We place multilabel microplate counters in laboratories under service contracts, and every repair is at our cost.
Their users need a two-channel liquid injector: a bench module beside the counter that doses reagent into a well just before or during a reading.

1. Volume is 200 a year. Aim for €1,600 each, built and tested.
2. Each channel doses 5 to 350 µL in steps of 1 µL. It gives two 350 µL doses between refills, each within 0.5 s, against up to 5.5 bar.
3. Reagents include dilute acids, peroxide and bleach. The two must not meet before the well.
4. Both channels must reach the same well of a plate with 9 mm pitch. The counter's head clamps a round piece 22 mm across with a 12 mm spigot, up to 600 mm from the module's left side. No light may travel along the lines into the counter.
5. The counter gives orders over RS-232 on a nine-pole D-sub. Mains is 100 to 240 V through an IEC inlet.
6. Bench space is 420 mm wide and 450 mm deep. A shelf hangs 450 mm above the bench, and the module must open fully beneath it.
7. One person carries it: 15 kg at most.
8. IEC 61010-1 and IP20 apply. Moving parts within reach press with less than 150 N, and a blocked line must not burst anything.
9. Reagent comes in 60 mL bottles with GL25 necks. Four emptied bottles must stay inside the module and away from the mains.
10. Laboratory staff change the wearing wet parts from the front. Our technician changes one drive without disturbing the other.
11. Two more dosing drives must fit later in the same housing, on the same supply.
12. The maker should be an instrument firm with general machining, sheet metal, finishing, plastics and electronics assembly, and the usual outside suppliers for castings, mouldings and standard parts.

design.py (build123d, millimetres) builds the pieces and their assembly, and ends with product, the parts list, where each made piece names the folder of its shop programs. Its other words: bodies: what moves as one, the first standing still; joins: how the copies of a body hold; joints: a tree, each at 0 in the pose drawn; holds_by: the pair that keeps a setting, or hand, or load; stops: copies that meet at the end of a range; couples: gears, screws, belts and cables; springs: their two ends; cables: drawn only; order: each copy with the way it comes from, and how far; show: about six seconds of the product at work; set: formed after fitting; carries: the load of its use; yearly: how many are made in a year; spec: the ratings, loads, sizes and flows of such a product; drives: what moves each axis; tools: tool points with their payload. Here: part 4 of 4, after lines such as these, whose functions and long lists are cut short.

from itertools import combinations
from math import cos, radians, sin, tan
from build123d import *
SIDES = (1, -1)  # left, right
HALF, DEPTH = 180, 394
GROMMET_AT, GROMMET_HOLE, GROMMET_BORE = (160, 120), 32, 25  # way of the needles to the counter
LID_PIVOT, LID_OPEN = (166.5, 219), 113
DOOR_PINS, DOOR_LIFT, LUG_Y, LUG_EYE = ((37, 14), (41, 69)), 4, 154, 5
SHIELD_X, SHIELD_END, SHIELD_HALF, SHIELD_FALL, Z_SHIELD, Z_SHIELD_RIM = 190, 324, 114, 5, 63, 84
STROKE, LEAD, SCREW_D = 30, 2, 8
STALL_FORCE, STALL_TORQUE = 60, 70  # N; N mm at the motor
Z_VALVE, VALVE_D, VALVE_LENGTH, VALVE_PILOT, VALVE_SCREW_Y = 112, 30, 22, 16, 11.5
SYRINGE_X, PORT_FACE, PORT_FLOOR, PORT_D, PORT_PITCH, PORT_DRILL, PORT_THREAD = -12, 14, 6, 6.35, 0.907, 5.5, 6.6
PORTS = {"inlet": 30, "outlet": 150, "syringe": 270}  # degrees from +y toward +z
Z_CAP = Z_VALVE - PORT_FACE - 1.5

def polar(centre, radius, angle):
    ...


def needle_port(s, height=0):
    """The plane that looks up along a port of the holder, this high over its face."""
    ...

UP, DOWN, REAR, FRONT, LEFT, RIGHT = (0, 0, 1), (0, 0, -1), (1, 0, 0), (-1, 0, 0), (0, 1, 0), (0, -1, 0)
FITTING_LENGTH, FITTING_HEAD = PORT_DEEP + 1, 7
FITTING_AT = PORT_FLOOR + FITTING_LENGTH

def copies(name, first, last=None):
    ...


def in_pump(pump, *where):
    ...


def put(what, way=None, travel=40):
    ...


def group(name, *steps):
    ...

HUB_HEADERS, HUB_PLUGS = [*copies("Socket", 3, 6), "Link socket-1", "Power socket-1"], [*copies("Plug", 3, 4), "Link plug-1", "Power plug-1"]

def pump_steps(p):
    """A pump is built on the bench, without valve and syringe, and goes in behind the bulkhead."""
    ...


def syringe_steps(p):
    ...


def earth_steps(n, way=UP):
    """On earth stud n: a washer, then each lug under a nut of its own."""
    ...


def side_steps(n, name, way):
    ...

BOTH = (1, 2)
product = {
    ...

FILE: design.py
    # Clinch nuts and studs go into their sheets before these are coated; here they stand with each sheet's other fittings
    "order": [
        put("Base-1"), put(copies("Base nut", 1, 6) + copies("Foot stud", 1, 4), UP), put(copies("Standoff", 1, 6) + copies("Tray stop", 1, 4), DOWN),
        put(copies("Foot", 1, 4), DOWN),
        put("Door post-1", LEFT), put("Door post-2", RIGHT),
        *(put(copies(name, first, first + 1), way) for first, way in ((1, RIGHT), (3, LEFT)) for name in ("Post washer", "Post screw")),
        *earth_steps(1), *earth_steps(2), *earth_steps(3), put("Wire saddle-1", UP),
        group("bulkhead", put("Bulkhead-1"), put(copies("Ledge tab", 1, 2), REAR), put(copies("Flange nut", 1, 3), UP, 10), put(copies("Ledge nut", 1, 2), DOWN, 10),
              put(copies("Clamp nut", 1, 8), REAR, 10), *earth_steps(4)),
        put("@bulkhead", UP), put(copies("Flange screw", 1, 3), DOWN), put("Power supply-1", UP), put(copies("Supply screw", 1, 2), DOWN),
        group("distribution board", put("Distribution board-1"), put(HUB_HEADERS, UP)), put("@distribution board", UP),
        put(copies("Standoff screw", 1, 6), UP), put(HUB_PLUGS, UP),
        group("drip shield", put("Drip shield-1"), put(copies("Shield nut", 1, 2), REAR, 10)),
        put("@drip shield", (1, 0, tan(radians(SHIELD_FALL)))), put(copies("Shield screw", 1, 2), FRONT),
        *(step for p in BOTH for step in pump_steps(p)),
        put(copies("Bay blank", 1, 2), REAR), put(copies("Blank screw", 1, 8), FRONT),
        group("rear panel", put("Rear panel-1"), put(copies("Flange nut", 4, 6), UP, 10), put(copies("Rear nut", 1, 6) + copies("Inlet nut", 1, 2), FRONT),
              put("Mains inlet-1", REAR), put(copies("Inlet screw", 1, 2), REAR), put("Data socket-1", FRONT), put(copies("Jack post", 1, 2), REAR)),
        put("@rear panel", REAR, 60), put(copies("Flange screw", 4, 6), DOWN),
        *(step for p in BOTH for step in syringe_steps(p)), put(copies("Tube clamp", 1, 4), FRONT), put(copies("Clamp screw", 1, 8), FRONT),
        group("door", put("Door band-1"), put("Door panel-1", DOWN), put(copies("Door lug", 1, 2) + copies("Door strike", 1, 2), REAR), put("Finger recess-1", UP)),
        put(copies("Door bush", 1, 2), LEFT), put(copies("Door bush", 3, 4), RIGHT), put(copies("Door screw", 1, 2), LEFT), put(copies("Door screw", 3, 4), RIGHT),
        {"put": ["@door"], "path": [[0, 0, DOOR_LIFT], [-80, 0, 0]]},
        *side_steps(1, "Left side", LEFT), *side_steps(2, "Right side", RIGHT),
        put(copies("Sill screw", 1, 6), DOWN), put(copies("Ledge screw", 1, 2), UP), put(copies("Rear screw", 1, 4), REAR),
        {"put": ["Spill tray-1"], "path": [[0, 0, 15], [-24, 0, 0], [0, 0, 150]]}, put("Bottle rack-1", UP, 150),
        put(copies("Bottle", 1, 3), UP, 150), put([*copies("Bottle cap", 1, 2), "Waste cap-1"], UP),
        group("needles", put("Needle holder-1"),
              *(put(copy, needle_port(s).z_dir, 50) for n, s in enumerate(SIDES) for copy in (f"Needle-{n + 1}", f"Tube fitting-{n + 5}"))),
        put("@needles", UP, 60),
        group("hood", put("Hood-1"), put("Hood back-1", REAR), put(copies("Hinge bracket", 1, 2) + copies("Hood tab", 1, 2), DOWN, 80), put(copies("Hood nut", 1, 2), REAR),
              *earth_steps(7, FRONT)),
        put("@hood", UP, 140), put(copies("Hood screw", 1, 2), FRONT), put(copies("Rear screw", 5, 6), REAR),
        group("lid", put("Lid top-1"), put("Lid cheek-1", LEFT), put("Lid cheek-2", RIGHT), put(copies("Lid rest", 1, 2), DOWN), put(copies("Buffer", 1, 2), DOWN),
              put(copies("Lid washer", 1, 2), REAR), put("Lid shim-1", LEFT), put("Lid shim-2", RIGHT)),
        put("@lid", UP, 80), put("Lid pivot-1", LEFT), put("Lid pivot-2", RIGHT),  # the hood's sides give enough to take up the paint
        *({"put": [f"{name}-{n}"], "path": [[0, -20 * s, 0], [GROMMET_AT[0] - LID_PIVOT[0], 0, GROMMET_AT[1] - LID_PIVOT[1]], [0, HALF * (1 - s) + 60, 0]]}
          for name in ("Lid spring", "Lid nut") for n, s in zip(BOTH, SIDES)),
    ],
    "show": [
        {"move": {"lid": LID_OPEN}, "seconds": 1.2},
        {"move": {"plunger 1": -STROKE, "plunger 2": -STROKE}, "seconds": 1.4},
        {"move": {"valve 1": 120, "valve 2": 120}, "seconds": 0.4},
        {"move": {"plunger 1": 0}, "seconds": 1.3},
        {"move": {"plunger 2": 0}, "seconds": 1.3},
        {"move": {"valve 1": 0, "valve 2": 0}, "seconds": 0.4},
        {"move": {"lid": 0}, "seconds": 1.2},
    ],
    "carries": [{"on": [f"Plunger tip-{p}"], "newtons": 50} for p in BOTH],  # seal drag and 5.5 bar
    "spec": {
        "size": [None, 360, None],
        "grams": 12000,
        "volts": 230, "watts": 75, "ip": 20,
        "work": [{"drive": f"rotor {p}", "by": "motor", "out": f"plunger {p}", "travel": STROKE, "newtons": 50, "rated": STALL_TORQUE} for p in BOTH],
        "flows": [{"of": "water", "bar": 5.5, "in": in_pump(p, SYRINGE_X, 0, Z_CAP), "out": in_pump(p, SYRINGE_X, *polar((0, Z_VALVE), FITTING_AT + FITTING_HEAD - 1, PORTS[name])),
                   "open": {f"valve {p}": turn}, "shut": {f"valve {p}": 120 - turn}, "bore": 0.8} for p in BOTH for name, turn in (("inlet", 0), ("outlet", 120))],
    },
}
